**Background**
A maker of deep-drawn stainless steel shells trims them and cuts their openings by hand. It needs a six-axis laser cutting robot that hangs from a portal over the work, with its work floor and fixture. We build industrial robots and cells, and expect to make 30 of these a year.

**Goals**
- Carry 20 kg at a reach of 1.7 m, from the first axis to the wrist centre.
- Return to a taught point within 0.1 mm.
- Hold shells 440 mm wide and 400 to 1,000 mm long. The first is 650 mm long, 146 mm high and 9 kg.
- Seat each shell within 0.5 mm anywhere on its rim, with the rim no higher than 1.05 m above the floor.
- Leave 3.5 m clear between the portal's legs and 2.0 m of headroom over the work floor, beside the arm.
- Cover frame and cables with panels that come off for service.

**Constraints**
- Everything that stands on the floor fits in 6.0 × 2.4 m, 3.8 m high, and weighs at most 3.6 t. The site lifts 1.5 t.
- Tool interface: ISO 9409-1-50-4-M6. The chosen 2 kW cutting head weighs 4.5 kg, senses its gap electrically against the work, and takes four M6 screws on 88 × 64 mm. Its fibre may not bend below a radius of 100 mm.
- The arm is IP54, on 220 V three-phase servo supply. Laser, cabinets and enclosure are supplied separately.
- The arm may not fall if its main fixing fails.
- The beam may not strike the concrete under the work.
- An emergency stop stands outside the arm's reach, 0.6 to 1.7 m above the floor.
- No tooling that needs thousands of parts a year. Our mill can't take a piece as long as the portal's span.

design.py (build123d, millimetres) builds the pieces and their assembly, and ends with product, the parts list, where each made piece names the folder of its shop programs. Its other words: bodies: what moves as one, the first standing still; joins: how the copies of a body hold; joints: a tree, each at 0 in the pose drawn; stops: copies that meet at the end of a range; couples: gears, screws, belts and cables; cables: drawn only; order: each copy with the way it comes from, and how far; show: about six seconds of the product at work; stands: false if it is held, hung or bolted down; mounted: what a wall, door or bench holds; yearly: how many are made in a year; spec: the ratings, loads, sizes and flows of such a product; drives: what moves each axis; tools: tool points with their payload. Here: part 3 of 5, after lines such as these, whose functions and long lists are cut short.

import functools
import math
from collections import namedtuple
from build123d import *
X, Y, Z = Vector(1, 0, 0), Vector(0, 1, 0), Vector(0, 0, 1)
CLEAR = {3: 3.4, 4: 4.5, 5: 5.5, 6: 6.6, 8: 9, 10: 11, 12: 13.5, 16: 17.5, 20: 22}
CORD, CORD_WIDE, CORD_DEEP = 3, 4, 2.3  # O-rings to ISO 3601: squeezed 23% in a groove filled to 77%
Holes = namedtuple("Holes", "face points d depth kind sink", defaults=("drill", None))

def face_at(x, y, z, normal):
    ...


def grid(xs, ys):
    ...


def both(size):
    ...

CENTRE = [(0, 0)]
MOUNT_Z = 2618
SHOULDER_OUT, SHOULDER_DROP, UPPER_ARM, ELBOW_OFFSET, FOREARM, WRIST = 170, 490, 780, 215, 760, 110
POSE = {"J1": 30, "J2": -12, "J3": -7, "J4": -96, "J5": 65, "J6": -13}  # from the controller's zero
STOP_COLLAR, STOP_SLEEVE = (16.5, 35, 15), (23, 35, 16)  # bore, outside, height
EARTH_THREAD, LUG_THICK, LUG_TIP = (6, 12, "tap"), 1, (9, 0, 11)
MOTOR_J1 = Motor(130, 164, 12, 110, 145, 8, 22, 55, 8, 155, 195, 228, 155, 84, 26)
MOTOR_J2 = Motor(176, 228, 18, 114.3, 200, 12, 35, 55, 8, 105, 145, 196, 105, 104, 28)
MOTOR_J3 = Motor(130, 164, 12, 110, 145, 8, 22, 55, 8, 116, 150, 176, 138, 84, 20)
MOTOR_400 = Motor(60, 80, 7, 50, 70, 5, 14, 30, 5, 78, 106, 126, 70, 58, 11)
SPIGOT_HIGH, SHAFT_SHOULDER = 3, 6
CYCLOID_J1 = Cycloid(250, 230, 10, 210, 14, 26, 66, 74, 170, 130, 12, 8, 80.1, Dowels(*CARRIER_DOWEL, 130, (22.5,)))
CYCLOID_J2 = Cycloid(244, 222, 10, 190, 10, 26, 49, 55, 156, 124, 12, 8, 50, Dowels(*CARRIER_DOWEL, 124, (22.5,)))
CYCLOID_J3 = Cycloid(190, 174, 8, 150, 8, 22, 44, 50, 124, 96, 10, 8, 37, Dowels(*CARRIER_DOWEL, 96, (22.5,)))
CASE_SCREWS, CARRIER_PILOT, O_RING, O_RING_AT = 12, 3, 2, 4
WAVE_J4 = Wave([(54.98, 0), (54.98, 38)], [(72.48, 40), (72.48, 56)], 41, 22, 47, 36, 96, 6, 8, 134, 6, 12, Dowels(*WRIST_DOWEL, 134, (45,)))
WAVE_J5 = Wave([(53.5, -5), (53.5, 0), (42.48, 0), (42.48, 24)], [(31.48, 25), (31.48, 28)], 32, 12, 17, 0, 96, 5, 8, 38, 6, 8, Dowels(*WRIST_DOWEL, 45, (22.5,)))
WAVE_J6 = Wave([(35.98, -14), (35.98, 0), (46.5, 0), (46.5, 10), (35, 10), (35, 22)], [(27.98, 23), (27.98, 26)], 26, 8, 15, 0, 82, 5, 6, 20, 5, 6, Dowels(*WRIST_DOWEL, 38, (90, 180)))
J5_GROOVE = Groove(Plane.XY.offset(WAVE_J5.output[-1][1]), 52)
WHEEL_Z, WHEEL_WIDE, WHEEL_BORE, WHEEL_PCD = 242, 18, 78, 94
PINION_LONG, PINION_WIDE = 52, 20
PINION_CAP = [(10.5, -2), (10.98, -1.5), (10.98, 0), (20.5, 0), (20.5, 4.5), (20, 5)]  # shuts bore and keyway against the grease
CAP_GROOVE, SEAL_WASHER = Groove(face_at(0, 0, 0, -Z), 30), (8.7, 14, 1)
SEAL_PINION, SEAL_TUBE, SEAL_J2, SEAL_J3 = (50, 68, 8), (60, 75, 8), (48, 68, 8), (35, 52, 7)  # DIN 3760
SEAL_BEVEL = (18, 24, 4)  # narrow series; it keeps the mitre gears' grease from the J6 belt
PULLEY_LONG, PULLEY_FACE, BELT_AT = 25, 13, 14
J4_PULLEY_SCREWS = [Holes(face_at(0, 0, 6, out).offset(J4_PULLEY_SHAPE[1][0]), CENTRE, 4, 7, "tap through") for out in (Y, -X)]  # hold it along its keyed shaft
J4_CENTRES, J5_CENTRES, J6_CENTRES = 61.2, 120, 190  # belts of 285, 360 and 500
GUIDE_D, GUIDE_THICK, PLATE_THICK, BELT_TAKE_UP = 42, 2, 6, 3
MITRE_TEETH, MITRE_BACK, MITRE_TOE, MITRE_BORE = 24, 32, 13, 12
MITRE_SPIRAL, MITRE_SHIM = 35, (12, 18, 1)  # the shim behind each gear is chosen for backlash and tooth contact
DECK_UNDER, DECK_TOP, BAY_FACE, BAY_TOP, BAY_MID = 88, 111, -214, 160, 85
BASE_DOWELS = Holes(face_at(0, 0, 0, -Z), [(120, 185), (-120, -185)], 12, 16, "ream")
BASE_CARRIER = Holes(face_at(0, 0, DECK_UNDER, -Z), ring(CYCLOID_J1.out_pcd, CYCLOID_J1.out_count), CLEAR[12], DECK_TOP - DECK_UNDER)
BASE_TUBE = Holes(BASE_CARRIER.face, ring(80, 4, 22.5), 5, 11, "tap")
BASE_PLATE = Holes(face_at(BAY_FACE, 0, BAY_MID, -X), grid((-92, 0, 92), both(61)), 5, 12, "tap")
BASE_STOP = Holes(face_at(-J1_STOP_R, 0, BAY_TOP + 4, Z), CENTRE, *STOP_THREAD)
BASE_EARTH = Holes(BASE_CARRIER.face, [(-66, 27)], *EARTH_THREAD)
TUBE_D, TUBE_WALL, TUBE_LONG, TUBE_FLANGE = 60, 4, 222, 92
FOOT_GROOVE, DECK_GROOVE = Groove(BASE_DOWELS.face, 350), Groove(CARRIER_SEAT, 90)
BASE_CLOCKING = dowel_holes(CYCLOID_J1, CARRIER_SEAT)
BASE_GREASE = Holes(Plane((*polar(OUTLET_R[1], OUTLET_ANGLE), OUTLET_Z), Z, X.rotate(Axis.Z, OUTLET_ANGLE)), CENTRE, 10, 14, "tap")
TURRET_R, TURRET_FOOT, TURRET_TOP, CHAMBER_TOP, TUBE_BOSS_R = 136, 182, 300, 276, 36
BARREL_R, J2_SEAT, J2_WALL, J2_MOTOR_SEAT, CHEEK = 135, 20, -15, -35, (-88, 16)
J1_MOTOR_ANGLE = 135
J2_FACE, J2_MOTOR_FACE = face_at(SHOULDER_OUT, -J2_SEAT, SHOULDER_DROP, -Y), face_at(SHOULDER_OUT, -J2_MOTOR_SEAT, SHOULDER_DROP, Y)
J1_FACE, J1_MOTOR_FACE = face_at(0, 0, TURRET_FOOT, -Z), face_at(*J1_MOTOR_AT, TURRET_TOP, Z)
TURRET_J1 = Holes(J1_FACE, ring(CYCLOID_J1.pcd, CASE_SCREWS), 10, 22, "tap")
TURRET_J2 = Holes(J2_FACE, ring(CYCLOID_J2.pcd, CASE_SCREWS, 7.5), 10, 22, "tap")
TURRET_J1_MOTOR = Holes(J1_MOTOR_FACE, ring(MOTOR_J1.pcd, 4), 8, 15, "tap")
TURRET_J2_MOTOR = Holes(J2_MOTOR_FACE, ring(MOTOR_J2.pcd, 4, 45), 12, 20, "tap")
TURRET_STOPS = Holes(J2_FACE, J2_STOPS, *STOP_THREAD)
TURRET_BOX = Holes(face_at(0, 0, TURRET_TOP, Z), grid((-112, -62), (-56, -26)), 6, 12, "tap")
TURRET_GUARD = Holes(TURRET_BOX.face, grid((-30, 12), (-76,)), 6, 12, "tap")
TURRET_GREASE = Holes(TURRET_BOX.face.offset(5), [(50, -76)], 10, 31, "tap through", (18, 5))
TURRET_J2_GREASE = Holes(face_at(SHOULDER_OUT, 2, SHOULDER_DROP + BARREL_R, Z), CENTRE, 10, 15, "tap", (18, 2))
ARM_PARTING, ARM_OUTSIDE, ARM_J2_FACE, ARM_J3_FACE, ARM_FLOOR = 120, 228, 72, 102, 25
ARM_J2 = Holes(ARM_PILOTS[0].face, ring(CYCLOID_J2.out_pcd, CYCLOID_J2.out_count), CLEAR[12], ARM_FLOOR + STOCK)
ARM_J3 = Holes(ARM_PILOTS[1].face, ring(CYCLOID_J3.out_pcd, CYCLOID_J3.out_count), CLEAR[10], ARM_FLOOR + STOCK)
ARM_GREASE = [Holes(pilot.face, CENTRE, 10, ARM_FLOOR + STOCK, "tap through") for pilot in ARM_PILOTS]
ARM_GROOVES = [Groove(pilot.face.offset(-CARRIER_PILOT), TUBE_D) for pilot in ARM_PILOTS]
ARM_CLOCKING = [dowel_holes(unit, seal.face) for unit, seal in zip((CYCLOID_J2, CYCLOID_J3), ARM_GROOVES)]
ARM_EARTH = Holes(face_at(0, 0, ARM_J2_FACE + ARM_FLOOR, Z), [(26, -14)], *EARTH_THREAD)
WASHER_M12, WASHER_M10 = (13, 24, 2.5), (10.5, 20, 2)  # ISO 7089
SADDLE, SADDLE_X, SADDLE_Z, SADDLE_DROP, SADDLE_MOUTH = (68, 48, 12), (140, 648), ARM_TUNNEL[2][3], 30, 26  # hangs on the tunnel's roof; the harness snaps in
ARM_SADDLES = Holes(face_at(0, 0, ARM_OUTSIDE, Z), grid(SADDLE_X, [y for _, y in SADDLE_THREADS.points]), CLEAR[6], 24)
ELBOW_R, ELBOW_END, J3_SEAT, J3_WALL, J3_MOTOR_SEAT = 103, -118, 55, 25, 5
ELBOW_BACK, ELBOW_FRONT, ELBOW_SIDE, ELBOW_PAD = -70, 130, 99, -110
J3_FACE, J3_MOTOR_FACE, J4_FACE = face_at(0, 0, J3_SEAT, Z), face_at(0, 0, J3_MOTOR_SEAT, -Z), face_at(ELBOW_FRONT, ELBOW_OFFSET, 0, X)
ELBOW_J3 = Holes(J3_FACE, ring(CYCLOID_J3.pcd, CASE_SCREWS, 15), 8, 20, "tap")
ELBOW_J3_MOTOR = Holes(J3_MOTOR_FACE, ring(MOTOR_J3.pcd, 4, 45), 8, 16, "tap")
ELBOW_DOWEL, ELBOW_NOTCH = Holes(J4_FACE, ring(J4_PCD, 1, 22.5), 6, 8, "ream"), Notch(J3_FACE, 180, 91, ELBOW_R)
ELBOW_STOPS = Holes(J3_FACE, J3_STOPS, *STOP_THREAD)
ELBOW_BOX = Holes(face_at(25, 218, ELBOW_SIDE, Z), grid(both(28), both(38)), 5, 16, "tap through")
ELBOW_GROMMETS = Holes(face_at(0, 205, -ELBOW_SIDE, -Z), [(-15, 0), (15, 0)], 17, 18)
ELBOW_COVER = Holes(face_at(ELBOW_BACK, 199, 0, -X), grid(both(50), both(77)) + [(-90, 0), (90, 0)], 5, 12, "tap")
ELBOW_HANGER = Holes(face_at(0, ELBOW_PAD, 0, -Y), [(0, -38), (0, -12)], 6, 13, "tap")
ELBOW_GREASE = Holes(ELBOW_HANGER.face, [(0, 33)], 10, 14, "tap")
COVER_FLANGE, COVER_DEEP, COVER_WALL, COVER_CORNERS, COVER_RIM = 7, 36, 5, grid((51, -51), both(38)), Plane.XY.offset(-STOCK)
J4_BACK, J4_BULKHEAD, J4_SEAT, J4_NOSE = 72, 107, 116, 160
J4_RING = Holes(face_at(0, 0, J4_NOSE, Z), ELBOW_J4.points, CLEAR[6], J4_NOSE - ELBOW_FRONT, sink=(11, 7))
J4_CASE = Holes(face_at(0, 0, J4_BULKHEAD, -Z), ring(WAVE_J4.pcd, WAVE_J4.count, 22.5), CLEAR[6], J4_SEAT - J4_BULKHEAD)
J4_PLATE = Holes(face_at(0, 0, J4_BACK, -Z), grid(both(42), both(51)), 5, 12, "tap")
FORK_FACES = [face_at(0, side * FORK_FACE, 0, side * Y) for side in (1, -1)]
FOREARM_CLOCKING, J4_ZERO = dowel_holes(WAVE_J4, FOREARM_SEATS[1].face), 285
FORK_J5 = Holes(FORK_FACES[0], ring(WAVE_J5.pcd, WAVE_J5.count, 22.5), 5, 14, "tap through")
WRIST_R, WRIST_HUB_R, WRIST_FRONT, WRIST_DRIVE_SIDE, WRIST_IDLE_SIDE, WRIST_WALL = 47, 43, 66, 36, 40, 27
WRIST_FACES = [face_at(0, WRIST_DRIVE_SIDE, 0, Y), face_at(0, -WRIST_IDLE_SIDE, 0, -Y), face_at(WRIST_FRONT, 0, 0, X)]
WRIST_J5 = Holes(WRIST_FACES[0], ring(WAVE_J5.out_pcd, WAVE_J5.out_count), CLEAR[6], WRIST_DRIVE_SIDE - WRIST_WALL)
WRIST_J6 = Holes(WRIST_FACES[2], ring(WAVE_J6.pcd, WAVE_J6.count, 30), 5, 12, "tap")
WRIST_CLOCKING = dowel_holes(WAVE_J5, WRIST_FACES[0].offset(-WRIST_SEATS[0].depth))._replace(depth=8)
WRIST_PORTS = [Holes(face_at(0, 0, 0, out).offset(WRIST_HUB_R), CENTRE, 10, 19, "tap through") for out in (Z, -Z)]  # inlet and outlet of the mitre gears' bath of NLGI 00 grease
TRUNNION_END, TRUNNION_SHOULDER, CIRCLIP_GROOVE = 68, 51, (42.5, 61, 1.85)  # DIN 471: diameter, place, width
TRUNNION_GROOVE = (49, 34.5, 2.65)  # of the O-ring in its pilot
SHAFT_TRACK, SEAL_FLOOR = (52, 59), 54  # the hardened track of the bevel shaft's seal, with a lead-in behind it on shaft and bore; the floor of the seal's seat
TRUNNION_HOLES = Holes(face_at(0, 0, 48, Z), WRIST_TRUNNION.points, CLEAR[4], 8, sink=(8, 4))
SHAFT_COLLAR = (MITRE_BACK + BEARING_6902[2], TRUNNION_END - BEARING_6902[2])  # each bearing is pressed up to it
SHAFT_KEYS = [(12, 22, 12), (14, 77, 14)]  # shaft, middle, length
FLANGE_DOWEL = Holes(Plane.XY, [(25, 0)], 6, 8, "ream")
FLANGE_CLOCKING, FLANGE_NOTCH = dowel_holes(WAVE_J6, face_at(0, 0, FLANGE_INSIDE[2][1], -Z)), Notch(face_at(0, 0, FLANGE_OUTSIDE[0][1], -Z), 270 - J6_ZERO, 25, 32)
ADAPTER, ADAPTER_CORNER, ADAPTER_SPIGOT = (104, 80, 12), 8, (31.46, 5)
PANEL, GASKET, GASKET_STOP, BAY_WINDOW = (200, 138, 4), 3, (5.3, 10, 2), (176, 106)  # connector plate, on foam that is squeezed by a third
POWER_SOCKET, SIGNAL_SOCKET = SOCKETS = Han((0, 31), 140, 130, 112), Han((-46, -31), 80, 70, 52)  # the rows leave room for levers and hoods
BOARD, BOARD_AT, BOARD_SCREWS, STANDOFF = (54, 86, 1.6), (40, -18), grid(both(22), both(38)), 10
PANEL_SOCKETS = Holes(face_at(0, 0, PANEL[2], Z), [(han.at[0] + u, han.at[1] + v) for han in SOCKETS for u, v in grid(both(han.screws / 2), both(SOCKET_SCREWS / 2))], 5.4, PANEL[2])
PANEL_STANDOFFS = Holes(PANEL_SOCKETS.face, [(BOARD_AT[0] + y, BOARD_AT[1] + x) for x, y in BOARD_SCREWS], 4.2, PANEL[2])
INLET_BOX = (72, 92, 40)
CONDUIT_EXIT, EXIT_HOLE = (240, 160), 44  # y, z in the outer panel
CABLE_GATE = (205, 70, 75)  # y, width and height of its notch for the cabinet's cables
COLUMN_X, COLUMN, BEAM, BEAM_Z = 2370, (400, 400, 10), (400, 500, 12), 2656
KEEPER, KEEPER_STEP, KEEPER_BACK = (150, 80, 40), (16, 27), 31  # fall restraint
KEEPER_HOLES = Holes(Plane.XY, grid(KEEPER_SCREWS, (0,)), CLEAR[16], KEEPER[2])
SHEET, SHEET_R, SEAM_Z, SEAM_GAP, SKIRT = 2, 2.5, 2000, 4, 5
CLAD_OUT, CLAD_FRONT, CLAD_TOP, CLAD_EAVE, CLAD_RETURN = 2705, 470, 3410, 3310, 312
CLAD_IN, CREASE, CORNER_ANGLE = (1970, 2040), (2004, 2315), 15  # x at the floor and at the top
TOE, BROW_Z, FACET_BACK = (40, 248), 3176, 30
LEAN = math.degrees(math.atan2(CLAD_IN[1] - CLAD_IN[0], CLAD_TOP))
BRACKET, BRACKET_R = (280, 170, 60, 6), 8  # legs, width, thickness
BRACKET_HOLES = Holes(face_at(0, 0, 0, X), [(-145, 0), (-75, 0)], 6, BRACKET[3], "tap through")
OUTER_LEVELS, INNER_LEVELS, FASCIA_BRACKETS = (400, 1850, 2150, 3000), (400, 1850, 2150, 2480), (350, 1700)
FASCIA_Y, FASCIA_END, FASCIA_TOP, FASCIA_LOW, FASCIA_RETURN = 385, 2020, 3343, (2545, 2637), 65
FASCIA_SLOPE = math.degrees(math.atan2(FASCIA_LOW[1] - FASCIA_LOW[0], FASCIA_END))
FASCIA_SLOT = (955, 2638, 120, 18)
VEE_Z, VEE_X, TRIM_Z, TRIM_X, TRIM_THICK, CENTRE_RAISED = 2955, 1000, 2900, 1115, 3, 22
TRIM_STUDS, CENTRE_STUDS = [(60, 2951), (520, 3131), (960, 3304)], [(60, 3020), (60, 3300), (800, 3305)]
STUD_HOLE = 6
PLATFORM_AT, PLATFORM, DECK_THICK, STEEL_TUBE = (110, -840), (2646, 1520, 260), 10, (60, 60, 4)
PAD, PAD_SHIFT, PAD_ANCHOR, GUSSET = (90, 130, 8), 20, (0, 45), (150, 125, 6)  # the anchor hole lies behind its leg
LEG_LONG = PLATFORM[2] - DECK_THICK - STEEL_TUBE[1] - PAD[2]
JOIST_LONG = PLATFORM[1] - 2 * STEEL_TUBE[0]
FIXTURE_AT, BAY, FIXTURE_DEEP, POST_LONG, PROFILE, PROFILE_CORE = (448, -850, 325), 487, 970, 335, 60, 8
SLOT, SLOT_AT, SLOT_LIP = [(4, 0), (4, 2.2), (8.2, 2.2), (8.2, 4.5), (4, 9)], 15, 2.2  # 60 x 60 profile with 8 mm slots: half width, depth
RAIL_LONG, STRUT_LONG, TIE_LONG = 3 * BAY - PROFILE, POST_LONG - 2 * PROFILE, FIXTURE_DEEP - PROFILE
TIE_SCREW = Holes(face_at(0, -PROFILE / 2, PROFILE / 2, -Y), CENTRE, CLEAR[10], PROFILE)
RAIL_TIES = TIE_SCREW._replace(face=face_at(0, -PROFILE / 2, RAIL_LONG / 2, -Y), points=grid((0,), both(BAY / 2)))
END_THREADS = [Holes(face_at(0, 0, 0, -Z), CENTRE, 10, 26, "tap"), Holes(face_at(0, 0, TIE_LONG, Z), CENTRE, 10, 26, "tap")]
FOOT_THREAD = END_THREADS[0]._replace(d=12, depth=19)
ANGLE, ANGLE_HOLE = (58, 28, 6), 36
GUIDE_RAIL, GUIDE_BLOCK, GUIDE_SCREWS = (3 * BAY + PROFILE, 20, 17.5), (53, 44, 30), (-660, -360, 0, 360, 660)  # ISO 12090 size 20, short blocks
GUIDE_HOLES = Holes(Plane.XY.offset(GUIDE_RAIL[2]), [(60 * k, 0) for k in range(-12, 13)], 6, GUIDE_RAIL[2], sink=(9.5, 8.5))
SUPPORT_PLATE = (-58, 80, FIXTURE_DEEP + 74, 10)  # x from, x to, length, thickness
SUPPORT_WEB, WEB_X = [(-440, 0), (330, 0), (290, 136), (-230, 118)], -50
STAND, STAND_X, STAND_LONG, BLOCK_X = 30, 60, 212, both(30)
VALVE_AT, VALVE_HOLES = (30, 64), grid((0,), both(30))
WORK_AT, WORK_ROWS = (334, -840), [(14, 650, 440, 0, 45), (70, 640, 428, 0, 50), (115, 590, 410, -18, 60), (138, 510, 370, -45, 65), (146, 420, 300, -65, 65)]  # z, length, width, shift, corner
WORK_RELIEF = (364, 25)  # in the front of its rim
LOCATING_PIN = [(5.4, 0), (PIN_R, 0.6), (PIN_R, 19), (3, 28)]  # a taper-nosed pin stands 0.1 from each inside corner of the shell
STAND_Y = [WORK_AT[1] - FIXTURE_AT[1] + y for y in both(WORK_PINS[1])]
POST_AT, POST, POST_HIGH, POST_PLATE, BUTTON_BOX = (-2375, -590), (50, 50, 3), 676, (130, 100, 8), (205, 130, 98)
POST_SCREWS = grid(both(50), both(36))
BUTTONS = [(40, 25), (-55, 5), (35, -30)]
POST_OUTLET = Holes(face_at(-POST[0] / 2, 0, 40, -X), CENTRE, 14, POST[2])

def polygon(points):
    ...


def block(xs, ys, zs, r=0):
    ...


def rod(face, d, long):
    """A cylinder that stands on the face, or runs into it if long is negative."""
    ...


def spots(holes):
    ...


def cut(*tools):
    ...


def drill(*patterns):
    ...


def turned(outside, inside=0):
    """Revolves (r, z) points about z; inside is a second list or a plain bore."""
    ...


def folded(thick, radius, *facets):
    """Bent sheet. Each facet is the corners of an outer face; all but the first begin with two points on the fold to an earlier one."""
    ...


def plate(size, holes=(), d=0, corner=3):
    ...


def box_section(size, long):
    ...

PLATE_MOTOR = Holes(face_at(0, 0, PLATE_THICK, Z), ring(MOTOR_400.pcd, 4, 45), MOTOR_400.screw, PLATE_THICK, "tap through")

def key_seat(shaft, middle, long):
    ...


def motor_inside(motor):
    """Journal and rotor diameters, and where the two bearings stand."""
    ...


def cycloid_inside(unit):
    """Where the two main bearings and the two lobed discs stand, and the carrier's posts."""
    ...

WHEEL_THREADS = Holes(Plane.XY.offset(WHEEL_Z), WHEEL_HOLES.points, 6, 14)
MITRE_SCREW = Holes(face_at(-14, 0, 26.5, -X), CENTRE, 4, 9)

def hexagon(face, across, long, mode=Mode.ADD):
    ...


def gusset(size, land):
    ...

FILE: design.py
def make_keeper():
    """Fall restraint: its lip, toward -y, reaches under the base's flange."""
    long, wide, high = KEEPER
    with BuildPart() as part:
        add(block(both(long / 2), (KEEPER_BACK - wide, KEEPER_BACK), (-high, 0)))
        cut(block(both(long), (-wide, KEEPER_BACK - wide + KEEPER_STEP[0]), (-high, KEEPER_STEP[1] - high)))
        drill(KEEPER_HOLES)
    return part.part


def make_cladding_bracket():
    long, short, wide, thick = BRACKET
    with BuildPart() as part:
        folded(thick, BRACKET_R, [(x, 0, z) for x, z in grid((0, -long), both(wide / 2))], [(0, y, z) for y, z in grid((0, -short), both(wide / 2))])
        drill(BRACKET_HOLES)
    return part.part


# ================================================================ cladding, drawn on the right column's front and the beam's right half
def along_height(ends, z):
    return ends[0] + (ends[1] - ends[0]) * z / CLAD_TOP


def crease(z):
    """The line between the face and the corner facet."""
    return Vector(along_height(CREASE, z), -CLAD_FRONT, z)


def inner_edge(z):
    x = along_height(CLAD_IN, z)
    return Vector(x, (crease(z).X - x) * math.tan(math.radians(CORNER_ANGLE)) - CLAD_FRONT, z)


def inner_face(z):
    return Plane((along_height(CLAD_IN, z), 0, z), Y, (-X).rotate(Axis.Y, LEAN))


def outer_face(z):
    return face_at(CLAD_OUT, 0, z, X)


def storey(upper):
    return (SEAM_Z + SEAM_GAP / 2, CLAD_TOP) if upper else (SKIRT, SEAM_Z - SEAM_GAP / 2)


def panel_holes(face, levels, upper, ys):
    drill(*[Holes(face(z), grid(ys, (0,)), CLEAR[6] + 0.4, SHEET) for z in levels if (z > SEAM_Z) == upper])


RETURN_HOLE, SIDE_HOLE = (y - COLUMN[1] / 2 for y, _ in BRACKET_HOLES.points)


def face_panel(upper, hand):
    z0, z1 = storey(upper)
    (in0, in1), (out0, out1) = ((z0, BROW_Z), (z0, CLAD_EAVE)) if upper else ((TOE[0], z1), (TOE[1], z1))
    skirt = [] if upper else [(CLAD_OUT, FACET_BACK + 8 - CLAD_FRONT, z0), (CLAD_OUT, 8 - CLAD_FRONT, out0)]
    with BuildPart() as part:
        fold = [(CLAD_OUT, -CLAD_FRONT, out0), (CLAD_OUT, -CLAD_FRONT, out1)]
        folded(SHEET, SHEET_R, [*fold, crease(in1), crease(in0)], [*fold, (CLAD_OUT, -CLAD_RETURN, out1), (CLAD_OUT, -CLAD_RETURN, z0), *skirt])
        panel_holes(outer_face, OUTER_LEVELS, upper, (RETURN_HOLE,))
        handed(hand)
    return part.part


def handed(hand):
    if hand == "left":
        mirror(about=Plane.YZ, mode=Mode.REPLACE)


def corner_panel(upper, hand):
    z0, z1 = storey(upper)
    root_gap = (crease(z1) - inner_edge(z1)).normalized() * 0.6
    with BuildPart() as part:
        fold = [inner_edge(z0), inner_edge(z1)]
        folded(SHEET, SHEET_R, [*fold, crease(z1) - root_gap, crease(z0) - root_gap], [*fold, *[(p.X, -CLAD_RETURN, p.Z) for p in fold[::-1]]])
        panel_holes(inner_face, INNER_LEVELS, upper, (RETURN_HOLE,))
        handed(hand)
    return part.part


def make_lower_face_right():
    return face_panel(False, "right")


def make_lower_face_left():
    return face_panel(False, "left")


def make_upper_face_right():
    return face_panel(True, "right")


def make_upper_face_left():
    return face_panel(True, "left")


def make_lower_corner_right():
    return corner_panel(False, "right")


def make_lower_corner_left():
    return corner_panel(False, "left")


def make_upper_corner_right():
    return corner_panel(True, "right")


def make_upper_corner_left():
    return corner_panel(True, "left")


def facet_plane(upper):
    """The middle plane of the brow or toe facet, which leans back from the face's slanted edge."""
    inner, outer, far = (BROW_Z, CLAD_EAVE, crease(CLAD_TOP)) if upper else (*TOE, Vector(CLAD_OUT, -CLAD_FRONT, SKIRT))
    edge = Vector(CLAD_OUT, -CLAD_FRONT, outer) - crease(inner)
    return Plane(crease(inner) + Y * (SHEET / 2) + Z * (0.3 if upper else -0.3), edge, edge.cross(far + Y * FACET_BACK - crease(inner)))


def facet(upper, corners):
    plane = facet_plane(upper)
    with BuildPart() as part:
        flat = [plane.to_local_coords(Axis((x, 0, z), Y).intersect(plane)) for x, z in corners]
        extrude(polygon([(p.X, max(p.Y, 0)) for p in flat]), SHEET / 2, both=True)
    return part.part


def make_brow_facet():
    return facet(True, [(crease(BROW_Z).X + 0.3, BROW_Z), (CLAD_OUT - 12, CLAD_EAVE - 4), (CLAD_OUT - 12, CLAD_EAVE + 2), (CREASE[1], CLAD_TOP - 1)])


def make_toe_facet():
    return facet(False, [(crease(TOE[0]).X + 0.3, TOE[0]), (CLAD_OUT - 6, TOE[1] - 2), (CLAD_OUT - 6, SKIRT), (crease(SKIRT).X + 0.3, SKIRT)])


SIDE_HALF = CLAD_RETURN - SEAM_GAP


def side_panel(face, levels, upper, top):
    with BuildPart() as part:
        extrude(polygon([face(z).origin + Y * y for z, y in grid((storey(upper)[0], top), both(SIDE_HALF))]), SHEET, -face(0).z_dir)
        panel_holes(face, levels, upper, both(SIDE_HOLE))
    return part.part


def make_outer_panel():
    y, z = CONDUIT_EXIT
    with BuildPart() as part:
        add(side_panel(outer_face, OUTER_LEVELS, False, storey(False)[1]))
        drill(Holes(outer_face(z), [(-y, 0)], EXIT_HOLE, SHEET))
        with BuildSketch(outer_face(0)):
            with Locations((-CABLE_GATE[0], 0)):
                RectangleRounded(CABLE_GATE[1], 2 * CABLE_GATE[2], 20)
        extrude(amount=-SHEET, mode=Mode.SUBTRACT)
    return part.part


def make_lower_inner_panel():
    return side_panel(inner_face, INNER_LEVELS, False, storey(False)[1])


def make_upper_inner_panel():
    return side_panel(inner_face, INNER_LEVELS, True, BEAM_Z - SEAM_GAP)


def make_column_hood():
    eave, ridge, half = CLAD_EAVE + 4, CLAD_TOP + 3, CLAD_FRONT - FACET_BACK
    with BuildPart() as part:
        folded(SHEET, SHEET_R, [(CLAD_OUT, -CLAD_FRONT, eave), (CLAD_OUT, CLAD_FRONT, eave), (CREASE[1], half, ridge), (CREASE[1], -half, ridge)],
               [(CREASE[1], -CLAD_FRONT, ridge), (CREASE[1], CLAD_FRONT, ridge), *[(CLAD_IN[1], side * inner_edge(CLAD_TOP).Y, ridge) for side in (-1, 1)]],
               [(CLAD_OUT, y, z) for z, y in grid((eave, storey(True)[0]), both(SIDE_HALF))])
        panel_holes(outer_face, OUTER_LEVELS, True, both(SIDE_HOLE))
    return part.part


def fascia_edge(x):
    return FASCIA_LOW[0] + x * math.tan(math.radians(FASCIA_SLOPE))


def fascia_seats(x):
    """Where the top and bottom flanges lie on their brackets."""
    return Plane((x, 0, FASCIA_TOP), Y, Z), Plane((x, 0, fascia_edge(abs(x))), Y, (-Z).rotate(Axis.Y, -math.copysign(FASCIA_SLOPE, x)))


FASCIA_FRONT = face_at(0, -FASCIA_Y, 0, -Y)


def fascia(hand, trimmed=True):
    """The beam's back has the same sheet without trim, and so without its slot and stud holes."""
    with BuildPart() as part:
        top, low = ([Vector(x, -FASCIA_Y, z(x)) for x in (SEAM_GAP / 2, FASCIA_END)] for z in (lambda x: FASCIA_TOP, fascia_edge))
        folded(SHEET, SHEET_R, top + low[::-1], *[[*fold, *[p + Y * FASCIA_RETURN for p in fold[::-1]]] for fold in (top, low)])
        if trimmed:
            with BuildSketch(FASCIA_FRONT):
                with Locations(FASCIA_SLOT[:2]):
                    RectangleRounded(*FASCIA_SLOT[2:], 3)
            extrude(amount=-SHEET, mode=Mode.SUBTRACT)
            drill(Holes(FASCIA_FRONT, TRIM_STUDS + CENTRE_STUDS, CLEAR[6] + 0.4, SHEET))
        drill(*[Holes(seat, [(RETURN_HOLE, 0)], CLEAR[6] + 0.4, SHEET) for x in FASCIA_BRACKETS for seat in fascia_seats(x)])
        handed(hand)
    return part.part


def make_fascia_right():
    return fascia("right")


def make_fascia_left():
    return fascia("left")


def make_back_fascia_right():
    return fascia("right", trimmed=False)


def make_back_fascia_left():
    return fascia("left", trimmed=False)


def centre_panel(hand):
    front = FASCIA_FRONT.offset(CENTRE_RAISED)
    low, tip, top = (front.from_local_coords(p) for p in ((SEAM_GAP / 2, VEE_Z), (VEE_X, FASCIA_TOP - 5), (SEAM_GAP / 2, FASCIA_TOP - 5)))
    with BuildPart() as part:
        folds = [[start, tip + (start - tip).normalized() * 120] for start in (low, top)]
        folded(SHEET, SHEET_R, [low, tip, top], *[[*fold, *[p + Y * CENTRE_RAISED for p in fold[::-1]]] for fold in folds])
        drill(Holes(front, CENTRE_STUDS, STUD_HOLE, SHEET))
        handed(hand)
    return part.part


def make_centre_panel_right():
    return centre_panel("right")


def make_centre_panel_left():
    return centre_panel("left")


def make_vee_trim():
    with BuildPart() as part:
        with BuildSketch():
            Polygon((0.5, TRIM_Z), (TRIM_X, FASCIA_TOP - 5), (VEE_X + 4, FASCIA_TOP - 5), (0.5, VEE_Z - 2), align=None)
            with Locations(*TRIM_STUDS):
                Circle(STUD_HOLE / 2, mode=Mode.SUBTRACT)
        extrude(amount=TRIM_THICK)
    return part.part


# ================================================================ platform, fixture and button post
def make_deck_plate():
    return plate((PLATFORM[0] / 3, PLATFORM[1], DECK_THICK), corner=2)  # three strips for the laser's table


def make_platform_rail():
    return box_section(STEEL_TUBE, PLATFORM[0])


def make_platform_joist():
    return box_section(STEEL_TUBE, JOIST_LONG)


def make_platform_leg():
    return box_section(STEEL_TUBE, LEG_LONG)


def make_leg_pad():
    return plate(PAD, [PAD_ANCHOR], CLEAR[10])


def make_leg_gusset():
    return gusset(GUSSET, 10)


def profile_section():
    """Outline and voids of the slotted profile."""
    half, quarter = PROFILE / 2, lambda points, k: [tuple(round(v, 2) for v in Vector(p).rotate(Axis.Z, 90 * k))[:2] for p in points]
    slot = [(-w, depth) for w, depth in SLOT] + SLOT[::-1]
    side = [(half, 1.5 - half), *[(half - depth, at + w) for at in both(SLOT_AT) for w, depth in slot], (half, half - 1.5)]
    void = [(10, -8), (18.5, -16), (18.5, -8.5), (23, -4.5), (27.5, -4.5), (27.5, 4.5), (23, 4.5), (18.5, 8.5), (18.5, 16), (10, 8)]
    return [p for k in range(4) for p in quarter(side, k)], [quarter(void, k) for k in range(4)]


def profile(long, *holes):
    outside, voids = profile_section()
    with BuildPart() as part:
        extrude(Face(Wire.make_polygon(outside), [Wire.make_circle(PROFILE_CORE / 2), *map(Wire.make_polygon, voids)]), long, Z)
        if holes:
            drill(*holes)
    return part.part


def make_fixture_post():
    return profile(POST_LONG, TIE_SCREW, FOOT_THREAD)


def make_fixture_top_rail():
    return profile(RAIL_LONG)


def make_fixture_low_rail():
    return profile(RAIL_LONG, RAIL_TIES)


def make_fixture_strut():
    return profile(STRUT_LONG)


def make_fixture_tie():
    return profile(TIE_LONG, *END_THREADS)


def make_corner_bracket():
    leg, wide, thick = ANGLE
    with BuildPart() as part:
        extrude(Plane.XZ * polygon([(0, 0), (leg, 0), (leg, thick), (thick, leg), (0, leg)]), wide / 2, both=True)
        cut(block((thick, leg), both(wide / 2 - 3), (thick, leg)))
        cut(rod(face_at(ANGLE_HOLE, 0, 0, Z), CLEAR[6], thick), rod(face_at(0, 0, ANGLE_HOLE, X), CLEAR[6], thick))
    return part.part


def make_slot_nut(d):
    """It lies along x in a slot whose mouth is z = 0."""
    with BuildPart() as part:
        half = [(3.9, -0.4), (3.9, -SLOT_LIP), (7.5, -SLOT_LIP), (7.5, -4.5), (4, -8)]
        extrude(Plane.YZ * polygon(half + [(-y, z) for y, z in half[::-1]]), 8, both=True)
        Hole(d / 2)
    return part.part


def make_levelling_foot():
    high = FIXTURE_AT[2] - PLATFORM[2]
    with BuildPart() as part:
        turned([(39, -high), (39, 6 - high), (26, 16 - high), (10, 22 - high), (6, 26 - high), (6, 16)])
        hexagon(Plane.XY, 19, -10)
    return part.part


def make_guide_rail():
    long, wide, high = GUIDE_RAIL
    with BuildPart() as part:
        add(block(both(long / 2), both(wide / 2), (0, high)))
        cut(*[block(both(long), (y - 2, y + 2), (8, 13)) for y in both(wide / 2)])
        drill(GUIDE_HOLES)
    return part.part


BLOCK_THREADS = Holes(Plane.XY.offset(GUIDE_BLOCK[2]), grid((0,), both(16)), 5, 8)


def make_guide_block():
    long, wide, high = GUIDE_BLOCK
    with BuildPart() as part:
        add(block(both(long / 2), both(wide / 2), (4, high), 1))
        cut(block(both(long), both(GUIDE_RAIL[1] / 2), (0, GUIDE_RAIL[2])))
        add([block(both(long / 2), (y - 2, y + 2), (8, 13)) for y in both(GUIDE_RAIL[1] / 2)])
        add(rod(face_at(0, -wide / 2, 20, -Y), 10, 5))  # locking screw
        drill(BLOCK_THREADS)
    return part.part


GUIDE_Y = FIXTURE_DEEP / 2 - SLOT_AT
SUPPORT_SCREWS = [(x, y + v) for x in BLOCK_X for y in both(GUIDE_Y) for _, v in BLOCK_THREADS.points]
SUPPORT_HOLES = [Holes(Plane.XY.offset(SUPPORT_PLATE[3]), points, CLEAR[d], SUPPORT_PLATE[3]) for points, d in ((SUPPORT_SCREWS, 5), (grid((STAND_X,), STAND_Y), 8))]
STAND_BLOCK = (40, 50, 14)
STAND_BLOCK_HOLE = Holes(Plane.XY.offset(STAND_BLOCK[2]), CENTRE, CLEAR[6], STAND_BLOCK[2])
STAND_ROD = Holes(face_at(10, STAND_BLOCK[1] / 2, STAND_BLOCK[2] / 2, Y), CENTRE, 8, STAND_BLOCK[1] + 1, "ream")
STAND_THREAD = Holes(face_at(0, 0, 0, -Z), CENTRE, 8, 20, "tap")
STAND_CLAMP = Holes(face_at(0, -STAND / 2, 0, -Y), grid((0,), (STAND_LONG - 50, 26)), 6, 14, "tap")
STAND_PIN = Holes(Plane.XY.offset(STAND_LONG), CENTRE, 12, 16, "ream")  # its pin stands in a corner of the shell
STAND_EARTH = Holes(face_at(0, STAND / 2, 40, Y), CENTRE, *EARTH_THREAD)
WEB_THREADS = Holes(Plane((*VALVE_AT, SUPPORT_PLATE[3])), VALVE_HOLES, 6, SUPPORT_PLATE[3], "tap through")


def make_support_plate():
    x0, x1, long, thick = SUPPORT_PLATE
    with BuildPart() as part:
        add(Pos((x0 + x1) / 2, 0) * plate((x1 - x0, long, thick)))
        drill(*SUPPORT_HOLES)
    return part.part


def make_support_web():
    with BuildPart() as part:
        extrude(polygon(SUPPORT_WEB), SUPPORT_PLATE[3])
        drill(WEB_THREADS)
    return part.part


def make_work_stand():
    with BuildPart() as part:
        add(block(both(STAND / 2), both(STAND / 2), (0, STAND_LONG)))
        drill(STAND_THREAD, STAND_CLAMP, STAND_PIN, STAND_EARTH)
    return part.part


def make_stand_block():
    with BuildPart() as part:
        Box(*STAND_BLOCK, align=(Align.CENTER, Align.CENTER, Align.MIN))
        drill(STAND_BLOCK_HOLE, STAND_ROD)
    return part.part


def make_locating_pin():
    with BuildPart() as part:
        turned(LOCATING_PIN)
    return part.part


def make_clamp_valve():
    with BuildPart() as part:
        add(plate((70, 100, 42), VALVE_HOLES, CLEAR[6]))
        cut(block(both(40), both(1), (1, 50)) - block(both(33), both(2), (0, 40)))  # seam between the two valves
        for side in (-1, 1):
            lever = Plane((-52, 25 * side, 22), Z, (-1, -0.06 * side, 0))
            add([rod(face_at(-35, 25 * side, 22, -X), 26, 22), rod(lever, 10, 150), Pos(lever.offset(150).origin) * Solid.make_sphere(10)])
    return part.part


def make_workpiece():
    with BuildPart() as part:
        for wall, mode in ((0, Mode.ADD), (2, Mode.SUBTRACT)):
            for z, long, wide, shift, corner in WORK_ROWS:
                with BuildSketch(Plane((shift, 0, z - wall))):
                    RectangleRounded(long - 2 * wall, wide - 2 * wall, corner - wall)
            rim = part.pending_faces[0]
            loft(mode=mode)
            extrude(rim, rim.center().Z, -Z, mode=mode)
        cut(block(both(WORK_RELIEF[0] / 2), (-WORK_ROWS[0][2], 0), (-1, WORK_RELIEF[1])))
    return part.part


def make_button_post():
    with BuildPart() as part:
        add(box_section(POST, POST_HIGH))
        drill(POST_OUTLET)
    return part.part


def make_post_plate():
    with BuildPart() as part:
        add(plate(POST_PLATE, POST_SCREWS, CLEAR[6], 8))
        Hole(POST_OUTLET.d / 2)
    return part.part


BOX_THREADS = Holes(face_at(0, 0, 0, -Z), POST_SCREWS, 6, 13.5)


def make_button_box():
    long, wide, high = BUTTON_BOX
    with BuildPart() as part:
        add(block(both(long / 2), both(wide / 2), (0, high), 5))
        cut(block(both(long / 2 - 3), both(wide / 2 - 3), (16, high - 3)), rod(Plane.XY, 22, 16))
        drill(BOX_THREADS, Holes(Plane.XY.offset(high), BUTTONS, 22, 3))
    return part.part


def make_stop_button():
    with BuildPart() as part:
        turned([(11, -45), (11, 0), (15, 0), (15, 12), (11, 12), (11, 22), (20, 22), (20, 34), (15, 40)])
    return part.part


def make_push_button():
    with BuildPart() as part:
        turned([(11, -45), (11, 0), (15, 0), (14, 12), (11, 12), (11, 16)])
    return part.part


# ================================================================ where each copy stands, and the body that carries it
BASE_AT = Pos(0, 0, MOUNT_Z) * Rot(X=180) * Rot(Z=90)
TURRET_AT = BASE_AT * Rot(Z=POSE["J1"])
ARM_AT = TURRET_AT * J2_FACE.offset(-J2_SEAT).location * Rot(Z=90 - POSE["J2"])
ELBOW_AT = ARM_AT * Pos(UPPER_ARM, 0) * Rot(Z=POSE["J3"] - 90)
J4_AT = ELBOW_AT * J4_FACE.offset(-ELBOW_FRONT).location
FOREARM_AT = ELBOW_AT * Pos(FOREARM, ELBOW_OFFSET) * Rot(X=POSE["J4"] - 90)
WRIST_AT = FOREARM_AT * Rot(Y=POSE["J5"])
FLANGE_AT = WRIST_AT * Pos(WRIST, 0) * Rot(Y=90) * Rot(Z=POSE["J6"])
HEAD_AT = FLANGE_AT * Pos(0, 0, ADAPTER[2])
FLIP = Rot(X=180)
PLACES, BODIES = {}, {"frame": []}


def place(piece, body, *locations):
    """Adds copies of a piece to a body, and gives their names."""
    there = PLACES.setdefault(piece, [])
    names = [f"{piece}-{len(there) + k + 1}" for k in range(len(locations))]
    there += locations
    BODIES.setdefault(body, []).extend(names)
    return names


def over(frame, holes, lift=0):
    return [frame * spot.offset(lift).location for spot in spots(holes)]


def lifted(frame, z):
    return frame * Pos(0, 0, z)


def point(frame, *local):
    return list((frame * Pos(*local)).position)


def way(frame, local=Z):
    return list(((frame * Pos(local)).position - frame.position).normalized())


def put(copies, frame=None, travel=40, side=Z):
    """A step of the assembly: the copies come from that side of the frame."""
    return {"put": list(copies), **({"from": way(frame, side), "travel": travel} if frame else {})}


def fit(piece, body, locations, travel=40, side=Z):
    locations = locations if isinstance(locations, list) else [locations]
    return put(place(piece, body, *locations), locations[0], travel, side)


def fit_sideways(piece, body, locations, travel, aside):
    """The copies come in from the side, and then along their own z."""
    return {"put": place(piece, body, *locations), "path": [list(Vector(way(locations[0])) * travel), list(aside)]}


def fit_round(piece, body, locations, travel, out):
    """The screws of a ring, each brought in from outside the ring."""
    middle = sum((at.position for at in locations), Vector()) / len(locations)
    return [fit_sideways(piece, body, [at], travel, (at.position - middle).normalized() * out) for at in locations]


def group(name, steps, frame=None, travel=40, side=Z, **more):
    first = next(k for k, step in enumerate(steps) if "put" in step)
    return [{"group": name, "steps": [*steps[:first], {"put": steps[first]["put"]}, *steps[first + 1:]]}, {**put(["@" + name], frame, travel, side), **more}]


JOINS = []


def join(how, base, *copies):
    JOINS.extend([copy, base, how] for copy in copies)


def joined(how, base, step):
    join(how, base, *step["put"])
    return step


def o_ring(body, frame, seat, side=Z):
    return fit(f"O-ring {seat.bore}", body, frame * seat.face.offset(-CORD_DEEP / 2).location, 20, side)


def dowel_step(piece, link, body, frame, unit, holes):
    """The dowels are pressed into the link, relieved sides toward its axis; the reducer's holes slide over them."""
    places = [at * Rot(Z=-angle) for at, angle in zip(over(frame, holes, -unit.dowels.long / 2), unit.dowels.angles)]
    return joined("press", f"{link}-1", fit(piece, body, places, 20))


def stop_steps(body, places):
    collars, screws = fit("Stop collar", body, places, 10), [lifted(at, STOP_COLLAR[2]) for at in places]
    steps = [collars, fit("Stop screw", body, screws), fit("Stop sleeve", body, screws, 20)]
    JOINS.extend([sleeve, screw, "press"] for screw, sleeve in zip(steps[1]["put"], steps[2]["put"]))
    return steps


def sealed_screw(piece, body, at):
    """Its bonded seal is slipped on first, and holds to the shank by its centring lip."""
    return [fit("Seal washer", body, at, 90), fit(piece, body, lifted(at, SEAL_WASHER[2]), 90)]


def earth_steps(body, frame, hole):
    return [fit("Earth lug", body, over(frame, hole), 20), fit("Earth screw", body, over(frame, hole, LUG_THICK), 20)]


def carrier_steps(axis, places, washer):
    return [fit(f"{axis} carrier washer", "upper arm", places, 140), fit(f"{axis} carrier screw", "upper arm", [lifted(at, washer[2]) for at in places], 170)]


def clip_steps(piece, frame, holes, places):
    return [fit(piece, "frame", [frame * holes.face.location * Pos(along, 0) for along in places]), fit("Conduit clamp screw", "frame", over(frame, holes, 6))]


def servo(kind, motor, body, rotor, frame):
    return [*place(f"{kind} stator", body, frame), *place(f"{kind} rotor", rotor, frame), *place(f"{kind} brake", body, frame), *place(f"{kind} encoder", body, frame),
            *place(f"{kind} bearing", body, *[lifted(frame, z) for z in motor_inside(motor)[2]])]


def cycloid(axis, unit, case_body, carrier_body, case_at, carrier_at):
    bearings, discs, _ = cycloid_inside(unit)
    return [*place(f"{axis} reducer case", case_body, case_at), *place(f"{axis} reducer carrier", carrier_body, carrier_at),
            *place(f"{axis} main bearing", case_body, *[lifted(case_at, z) for z in bearings]), *place(f"{axis} O-ring", case_body, lifted(case_at, -O_RING_AT)),
            *place(f"{axis} cycloid disc", carrier_body, *[lifted(carrier_at, z) * Rot(Z=180 * k) for k, z in enumerate(discs)])]


def strain_wave(axis, unit, case_body, output_body, case_at, output_at, input_at):
    return [*place(f"{axis} circular spline", case_body, case_at), *place(f"{axis} crossed roller bearing", case_body, lifted(case_at, unit.case[-1][1] - 9)),
            *place(f"{axis} flexspline", output_body, output_at), *place(f"{axis} wave generator", f"{axis} input", input_at)]


def bearing(kind, inner_body, outer_body, frame):
    return place(f"{kind} inner ring", inner_body, frame) + place(f"{kind} outer ring", outer_body, frame)


def guide_steps(body, pulley_at):
    return [fit("Belt guide", body, lifted(pulley_at, PULLEY_LONG), 10), fit("Pulley screw", body, lifted(pulley_at, PULLEY_LONG + GUIDE_THICK), 20)]


def belt_motor(axis, kind, motor, body, plate_name, frame, turn=0):
    """A wrist motor with its plate and pulley, built on the bench. Its leads are drawn out of the casting and plugged on before it goes in."""
    return [put(servo(kind, motor, body, f"{axis} rotor", frame * Rot(Z=turn))), fit(plate_name, body, frame),
            fit("Small motor screw", body, [at * FLIP for at in over(frame, PLATE_MOTOR, -PLATE_THICK - motor.flange)], 20),
            fit("Pulley", f"{axis} rotor", lifted(frame, SHAFT_SHOULDER) * Rot(Z=turn))]


def belt(axis, body, motor_at):
    """It slides on before the guides do; then the motor is drawn back on its slots and tightened."""
    return fit(f"{axis} belt", body, lifted(motor_at, SHAFT_SHOULDER + BELT_AT), 20)


# ---------------------------------------------------------------- J1 and the base
J1_CASE_AT, J1_MOTOR_FRAME = TURRET_AT * J1_FACE.location, TURRET_AT * J1_MOTOR_FACE.location * Rot(Z=J1_MOTOR_ANGLE + 90) * FLIP
WHEEL_AT = TURRET_AT * Rot(Z=J1_MOTOR_ANGLE)
GASKET_SQUEEZED = GASKET_STOP[2]
PANEL_AT = BASE_AT * BASE_PLATE.face.offset(GASKET_SQUEEZED).location
BOARD_FRAME = PANEL_AT * Pos(*BOARD_AT, PANEL[2] - STANDOFF) * Rot(Z=90) * FLIP
TUBE_AT = lifted(BASE_AT, DECK_UNDER - PLATE_THICK)
CAP_AT = lifted(J1_MOTOR_FRAME, SHAFT_SHOULDER + PINION_LONG)
j1_steps = [
    put(place("Turret", "turret", TURRET_AT)),
    joined("press", "Turret-1", fit("Cable tube seal", "turret", lifted(TURRET_AT, CHAMBER_TOP + 20) * FLIP, 130)),
    joined("press", "Turret-1", fit("J1 pinion seal", "turret", lifted(J1_MOTOR_FRAME, 10), 30, -Z)),
    *group("J1 reducer", [
        put(cycloid("J1", CYCLOID_J1, "turret", "frame", J1_CASE_AT, BASE_AT * J1_FACE.location) + place("J1 centre gear", "J1 input", WHEEL_AT)),
        fit("J1 wheel", "J1 input", lifted(WHEEL_AT, WHEEL_Z), 60),
        fit("J1 wheel screw", "J1 input", over(WHEEL_AT, WHEEL_THREADS, WHEEL_WIDE)),
        put(bearing("Centre gear bearing", "J1 input", "turret", lifted(TURRET_AT, CHAMBER_TOP)), TURRET_AT, 20)], J1_CASE_AT, 130),  # the case's pilot leads the bearing into its seat
    fit("J1 case screw", "turret", over(TURRET_AT, TURRET_J1, CYCLOID_J1.flange), 60),
    o_ring("frame", BASE_AT, DECK_GROOVE, -Z),
    *group("base", [put(place("Base", "frame", BASE_AT)), *stop_steps("frame", over(BASE_AT, BASE_STOP)),
                    dowel_step("Carrier dowel", "Base", "frame", BASE_AT, CYCLOID_J1, BASE_CLOCKING), fit("Port plug", "frame", over(BASE_AT, BASE_GREASE, -2), 20)], BASE_AT, 120, -Z),
    fit("J1 carrier screw", "frame", over(BASE_AT, BASE_CARRIER), 140),
    *earth_steps("frame", BASE_AT, BASE_EARTH),
    joined("press", "Base-1", fit(f"O-ring {TUBE_D}", "frame", lifted(BASE_AT, DECK_UNDER + CORD_WIDE / 2), 100, -Z)),
    fit("Cable tube", "frame", TUBE_AT, 320, -Z),
    fit("Tube screw", "frame", over(BASE_AT, BASE_TUBE, PLATE_THICK), 110),
    joined("press", "Cable tube-1", fit("Trunk grommet", "frame", TUBE_AT, 110, -Z)),
    *group("J1 motor", [
        put(servo("J1 motor", MOTOR_J1, "turret", "J1 rotor", J1_MOTOR_FRAME)),
        fit("J1 pinion", "J1 rotor", lifted(J1_MOTOR_FRAME, SHAFT_SHOULDER), 70),
        o_ring("J1 rotor", CAP_AT, CAP_GROOVE, -Z),
        fit("Pinion washer", "J1 rotor", CAP_AT),
        *sealed_screw("Pinion screw", "J1 rotor", lifted(CAP_AT, PINION_CAP[-1][1]))], TURRET_AT, 400),
    fit("J1 motor screw", "turret", over(TURRET_AT, TURRET_J1_MOTOR, MOTOR_J1.flange)),
    fit("Connector gasket", "frame", lifted(PANEL_AT, -GASKET_SQUEEZED)),
    fit("Gasket stop", "frame", over(BASE_AT, BASE_PLATE)),
    *group("connector plate", [
        put(place("Connector plate", "frame", PANEL_AT)),
        joined("press", "Connector plate-1", fit("Board standoff", "frame", [at * FLIP for at in over(PANEL_AT, PANEL_STANDOFFS)], 20, -Z)),
        joined("press", "Connector plate-1", fit("Socket nut", "frame", over(PANEL_AT, PANEL_SOCKETS, -PANEL[2]), 20, -Z)),
        *[fit(piece, "frame", PANEL_AT * Pos(*POWER_SOCKET.at, PANEL[2])) for piece in ("Socket gasket", "Harness socket")],
        *[fit(piece, "frame", PANEL_AT * Pos(*SIGNAL_SOCKET.at, PANEL[2])) for piece in ("Signal gasket", "Signal socket")],
        fit("Socket screw", "frame", over(PANEL_AT, PANEL_SOCKETS, 4)),
        fit("Battery board", "frame", BOARD_FRAME),
        fit("Board screw", "frame", [BOARD_FRAME * Pos(x, y, BOARD[2]) for x, y in BOARD_SCREWS])], PANEL_AT, 60),
    fit("Connector plate screw", "frame", over(BASE_AT, BASE_PLATE, GASKET_SQUEEZED + PANEL[2])),
    joined("press", "Base-1", fit("Base dowel", "frame", over(BASE_AT, BASE_DOWELS, -BASE_DOWELS.depth))),  # the round dowels are m6 in H7, drawn at size
    o_ring("frame", BASE_AT, FOOT_GROOVE),
]

# ---------------------------------------------------------------- J2 and the upper arm
J2_CASE_AT, J2_MOTOR_FRAME = TURRET_AT * J2_FACE.location * Rot(Z=7.5), TURRET_AT * J2_MOTOR_FACE.location * FLIP * Rot(Z=90)
ARM_FLOOR_SCREWS = [[at * FLIP for at in over(ARM_AT, holes, -ARM_FLOOR)] for holes in (ARM_J2, ARM_J3, *ARM_GREASE)]

# The input gears of J2 and J3 are listed with their reducers; they go in, and come out, through the seal on their motors' shafts
j2_steps = [
    joined("press", "Turret-1", fit("J2 input seal", "turret", lifted(J2_MOTOR_FRAME, 16 - SEAL_J2[2]), 80, -Z)),
    put(cycloid("J2", CYCLOID_J2, "turret", "upper arm", J2_CASE_AT, lifted(ARM_AT, J2_SEAT)) + place("J2 input gear", "J2 rotor", J2_MOTOR_FRAME), J2_CASE_AT, 80),
    fit("J2 case screw", "turret", over(TURRET_AT, TURRET_J2, CYCLOID_J2.flange), 60),
    put(servo("J2 motor", MOTOR_J2, "turret", "J2 rotor", J2_MOTOR_FRAME), J2_MOTOR_FRAME, 130, -Z),
    fit("J2 motor screw", "turret", over(TURRET_AT, TURRET_J2_MOTOR, MOTOR_J2.flange), 80),
    *sealed_screw("Input gear screw", "J2 rotor", lifted(J2_MOTOR_FRAME, MOTOR_J2.reach + 20)),
    *stop_steps("turret", over(TURRET_AT, TURRET_STOPS)),
    fit("Grease plug", "turret", over(TURRET_AT, TURRET_GREASE, -5) + over(TURRET_AT, TURRET_J2_GREASE, -2)),
    fit("Junction box", "turret", lifted(TURRET_AT, TURRET_TOP), 120),
    fit("Junction box screw", "turret", over(TURRET_AT, TURRET_BOX, 10), 130),
    fit_sideways("Harness guard", "turret", [lifted(TURRET_AT, TURRET_TOP)], 20, Vector(way(TURRET_AT, -Y)) * 300),
    fit("Guard screw", "turret", over(TURRET_AT, TURRET_GUARD, BRACKET[3])),
    o_ring("upper arm", ARM_AT, ARM_GROOVES[0], -Z),
    *group("upper arm", [put(place("Upper arm", "upper arm", ARM_AT)),
                         *[dowel_step("Carrier dowel", "Upper arm", "upper arm", ARM_AT, *hub) for hub in zip((CYCLOID_J2, CYCLOID_J3), ARM_CLOCKING)]], ARM_AT, 60),
    *carrier_steps("J2", ARM_FLOOR_SCREWS[0], WASHER_M12),
    *earth_steps("upper arm", ARM_AT, ARM_EARTH),
    *[{"put": place("Harness saddle", "upper arm", ARM_AT * Pos(x, 0, SADDLE_Z)), "path": [list(Vector(way(ARM_AT, side)) * far) for side, far in ((-Z, 31), (out, 90), (Z, 130))]}
      for x, out in zip(SADDLE_X, (-X, X))],
    fit("Saddle screw", "upper arm", over(ARM_AT, ARM_SADDLES)),
    o_ring("upper arm", ARM_AT, ARM_GROOVES[1]),
    fit("Grease plug", "upper arm", ARM_FLOOR_SCREWS[2] + ARM_FLOOR_SCREWS[3], 140),
]

# ---------------------------------------------------------------- J3, J4 and the elbow
J3_MOTOR_FRAME, J4_CASE_AT = lifted(ELBOW_AT, J3_MOTOR_SEAT), lifted(J4_AT, J4_SEAT)
J4_MOTOR_FRAME, J4_OUTPUT_AT = J4_AT * Pos(-J4_CENTRES, 0, J4_BACK - PLATE_THICK), FOREARM_AT * face_at(J4_SEAT - FOREARM, 0, 0, X).location
J4_MOTOR_TURN = -90  # its plugs point at the inlet box
INLET_BOX_AT = ELBOW_AT * ELBOW_BOX.face.location
elbow_steps = [
    put(place("Elbow", "elbow", ELBOW_AT)),
    joined("press", "Elbow-1", fit("J3 input seal", "elbow", lifted(J3_MOTOR_FRAME, 16 - SEAL_J3[2]), 150, -Z)),
    put(cycloid("J3", CYCLOID_J3, "elbow", "upper arm", lifted(ELBOW_AT, J3_SEAT) * Rot(Z=15), ARM_AT * Pos(UPPER_ARM, 0, J3_SEAT)) + place("J3 input gear", "J3 rotor", J3_MOTOR_FRAME), ELBOW_AT, 100),
    fit("J3 case screw", "elbow", over(ELBOW_AT, ELBOW_J3, CYCLOID_J3.flange), 60),
    put(servo("J3 motor", MOTOR_J3, "elbow", "J3 rotor", J3_MOTOR_FRAME), ELBOW_AT, 200, -Z),
    fit("J3 motor screw", "elbow", over(ELBOW_AT, ELBOW_J3_MOTOR, MOTOR_J3.flange), 160),
    *sealed_screw("Input gear screw", "J3 rotor", lifted(J3_MOTOR_FRAME, MOTOR_J3.reach + 20)),
    joined("press", "Elbow-1", fit("Flange dowel", "elbow", over(ELBOW_AT, ELBOW_DOWEL, -ELBOW_DOWEL.depth))),
    *group("J4 cartridge", [
        put(strain_wave("J4", WAVE_J4, "elbow", "forearm", J4_CASE_AT, J4_OUTPUT_AT, J4_CASE_AT)),
        fit("J4 pulley", "J4 input", lifted(J4_AT, J4_BACK), 40, -Z),
        *[fit("Set screw", "J4 input", over(lifted(J4_AT, J4_BACK), hole), 10) for hole in J4_PULLEY_SCREWS],
        fit("J4 housing", "elbow", J4_AT, 110, -Z),
        fit("J4 case screw", "elbow", over(J4_AT, J4_CASE), 70)], J4_AT, 80),
    fit("J4 housing screw", "elbow", over(J4_AT, J4_RING, -J4_RING.sink[1]), 50),
    *group("J4 motor", [*belt_motor("J4", "400 W motor", MOTOR_400, "elbow", "J4 motor plate", J4_MOTOR_FRAME, J4_MOTOR_TURN), belt("J4", "elbow", J4_MOTOR_FRAME),
                        *guide_steps("J4 rotor", lifted(J4_MOTOR_FRAME, SHAFT_SHOULDER))], J4_AT, 190, -Z),  # the belt comes with it, and slides over the J4 pulley's hub
    fit("Motor plate screw", "elbow", over(J4_AT, J4_PLATE, PLATE_THICK), 170),
    fit("Elbow cover", "elbow", ELBOW_AT * ELBOW_COVER.face.location, 60),  # bedded in sealant, as is the J4 housing
    fit("Elbow cover screw", "elbow", over(ELBOW_AT, ELBOW_COVER, COVER_FLANGE - 1)),
    fit("Inlet box", "elbow", INLET_BOX_AT),
    fit("Inlet box screw", "elbow", over(ELBOW_AT, ELBOW_BOX, INLET_BOX[2] - 10), 60),
    *[joined("press", "Elbow-1", fit(f"Grommet {d}", "elbow", at, 20)) for d, at in zip((6, 10), over(ELBOW_AT, ELBOW_GROMMETS))],
    *stop_steps("elbow", over(ELBOW_AT, ELBOW_STOPS)),
    fit("Grease plug", "elbow", over(ELBOW_AT, ELBOW_GREASE)),
    fit("Conduit hanger", "elbow", ELBOW_AT * Pos(0, ELBOW_PAD), 40, -Y),
    fit("Hanger screw", "elbow", over(ELBOW_AT, ELBOW_HANGER, BRACKET[3])),
]

# ---------------------------------------------------------------- J5, J6 and the forearm
J5_CASE_AT, J5_OUTPUT_AT, J6_CASE_AT = FOREARM_AT * FORK_FACES[0].location * FLIP, WRIST_AT * FORK_FACES[0].location * FLIP, WRIST_AT * WRIST_FACES[2].location
J5_MOTOR_FRAME, J6_MOTOR_FRAME = (FOREARM_AT * face.location * Pos(-centres, 0) for face, centres in zip(FORK_FACES, (J5_CENTRES, J6_CENTRES)))
TRUNNION_AT = WRIST_AT * face_at(0, 0, 0, -Y).location
J6_GEAR_AT = WRIST_AT * face_at(0, 0, 0, X).location * Rot(Z=180 / MITRE_TEETH)
DRIVEN_PULLEYS = [("J5 input", lifted(J5_CASE_AT * FLIP, SHAFT_SHOULDER)), ("bevel shaft", lifted(TRUNNION_AT, TRUNNION_END))]
wrist_steps = [
    put(place("Forearm", "forearm", FOREARM_AT)),
    dowel_step("Wrist dowel", "Forearm", "forearm", FOREARM_AT, WAVE_J4, FOREARM_CLOCKING),
    put(place("Wrist housing", "wrist", WRIST_AT), FOREARM_AT, 130, X),
    dowel_step("Wrist dowel", "Wrist housing", "wrist", WRIST_AT, WAVE_J5, WRIST_CLOCKING),
    o_ring("wrist", J5_OUTPUT_AT, J5_GROOVE, -Z),
    put(strain_wave("J5", WAVE_J5, "forearm", "wrist", J5_CASE_AT, J5_OUTPUT_AT, J5_CASE_AT), J5_CASE_AT, 40, -Z),
    fit("J5 case screw", "forearm", over(FOREARM_AT, FORK_J5, 5)),
    fit("J5 output screw", "wrist", [at * FLIP for at in over(WRIST_AT, WRIST_J5, -WRIST_J5.depth)], 120),
    *group("trunnion", [
        put(place("Trunnion", "wrist", TRUNNION_AT)),
        *group("bevel shaft", [put(place("Bevel shaft", "bevel shaft", TRUNNION_AT)),
                               put(bearing("Bevel shaft bearing", "bevel shaft", "wrist", lifted(TRUNNION_AT, MITRE_BACK)), TRUNNION_AT, 30, -Z)], TRUNNION_AT, 70, -Z),  # pressed in by its outer ring
        joined("press", "Trunnion-1", fit("Bevel shaft seal", "wrist", lifted(TRUNNION_AT, SEAL_FLOOR + SEAL_BEVEL[2]) * FLIP, 50, -Z)),  # lip toward the gears
        put(bearing("Bevel shaft bearing", "bevel shaft", "wrist", lifted(TRUNNION_AT, SHAFT_COLLAR[1])), TRUNNION_AT, 40),  # both bearings lie between sleeves that bear on both rings
        fit("O-ring 49", "wrist", lifted(TRUNNION_AT, TRUNNION_GROOVE[1] + TRUNNION_GROOVE[2] / 2), 30, -Z),
        fit("Gear shim", "bevel shaft", lifted(TRUNNION_AT, MITRE_BACK - MITRE_SHIM[2]), 30, -Z),
        fit("Gear key", "bevel shaft", TRUNNION_AT * key_seat(*SHAFT_KEYS[0]).location, 10),
        fit("Pulley key", "bevel shaft", TRUNNION_AT * key_seat(*SHAFT_KEYS[1]).location, 10),
        fit("Mitre gear", "bevel shaft", TRUNNION_AT, 30, -Z),
        fit("Gear set screw", "bevel shaft", over(TRUNNION_AT, MITRE_SCREW), 12)], TRUNNION_AT, 70),
    fit("Trunnion screw", "wrist", over(TRUNNION_AT, TRUNNION_HOLES, -TRUNNION_HOLES.sink[1])),
    put(bearing("Support bearing", "wrist", "forearm", lifted(TRUNNION_AT, TRUNNION_SHOULDER)), TRUNNION_AT, 60),
    joined("snap", "Trunnion-1", fit("Circlip", "wrist", lifted(TRUNNION_AT, CIRCLIP_GROOVE[1]))),
    *group("J6 reducer", [
        put(strain_wave("J6", WAVE_J6, "wrist", "flange", J6_CASE_AT, lifted(FLANGE_AT, WRIST_FRONT - WRIST), lifted(J6_GEAR_AT, WRIST_FRONT))
            + place("J6 O-ring", "wrist", lifted(J6_CASE_AT, -O_RING_AT))),
        fit("Gear shim", "J6 input", lifted(J6_GEAR_AT, MITRE_BACK - MITRE_SHIM[2]), 30, -Z),
        fit("Gear key", "J6 input", J6_GEAR_AT * key_seat(*SHAFT_KEYS[0]).location, 10),
        fit("Mitre gear right", "J6 input", J6_GEAR_AT, 30, -Z),
        fit("Gear set screw", "J6 input", over(J6_GEAR_AT, MITRE_SCREW), 12)], J6_CASE_AT, 70, lead=200, at=point(J6_CASE_AT, 0, 0, 0)),  # turned as its spiral teeth go into mesh
    fit("J6 case screw", "wrist", over(WRIST_AT, WRIST_J6, 10)),
    *[fit("Port plug", "wrist", over(WRIST_AT, port, -0.5), 20) for port in WRIST_PORTS],
    *group("tool flange", [put(place("Tool flange", "flange", FLANGE_AT)), dowel_step("Wrist dowel", "Tool flange", "flange", FLANGE_AT, WAVE_J6, FLANGE_CLOCKING),
                           joined("press", "Tool flange-1", fit("Flange dowel", "flange", over(FLANGE_AT, FLANGE_DOWEL, -FLANGE_DOWEL.depth)))], FLANGE_AT),
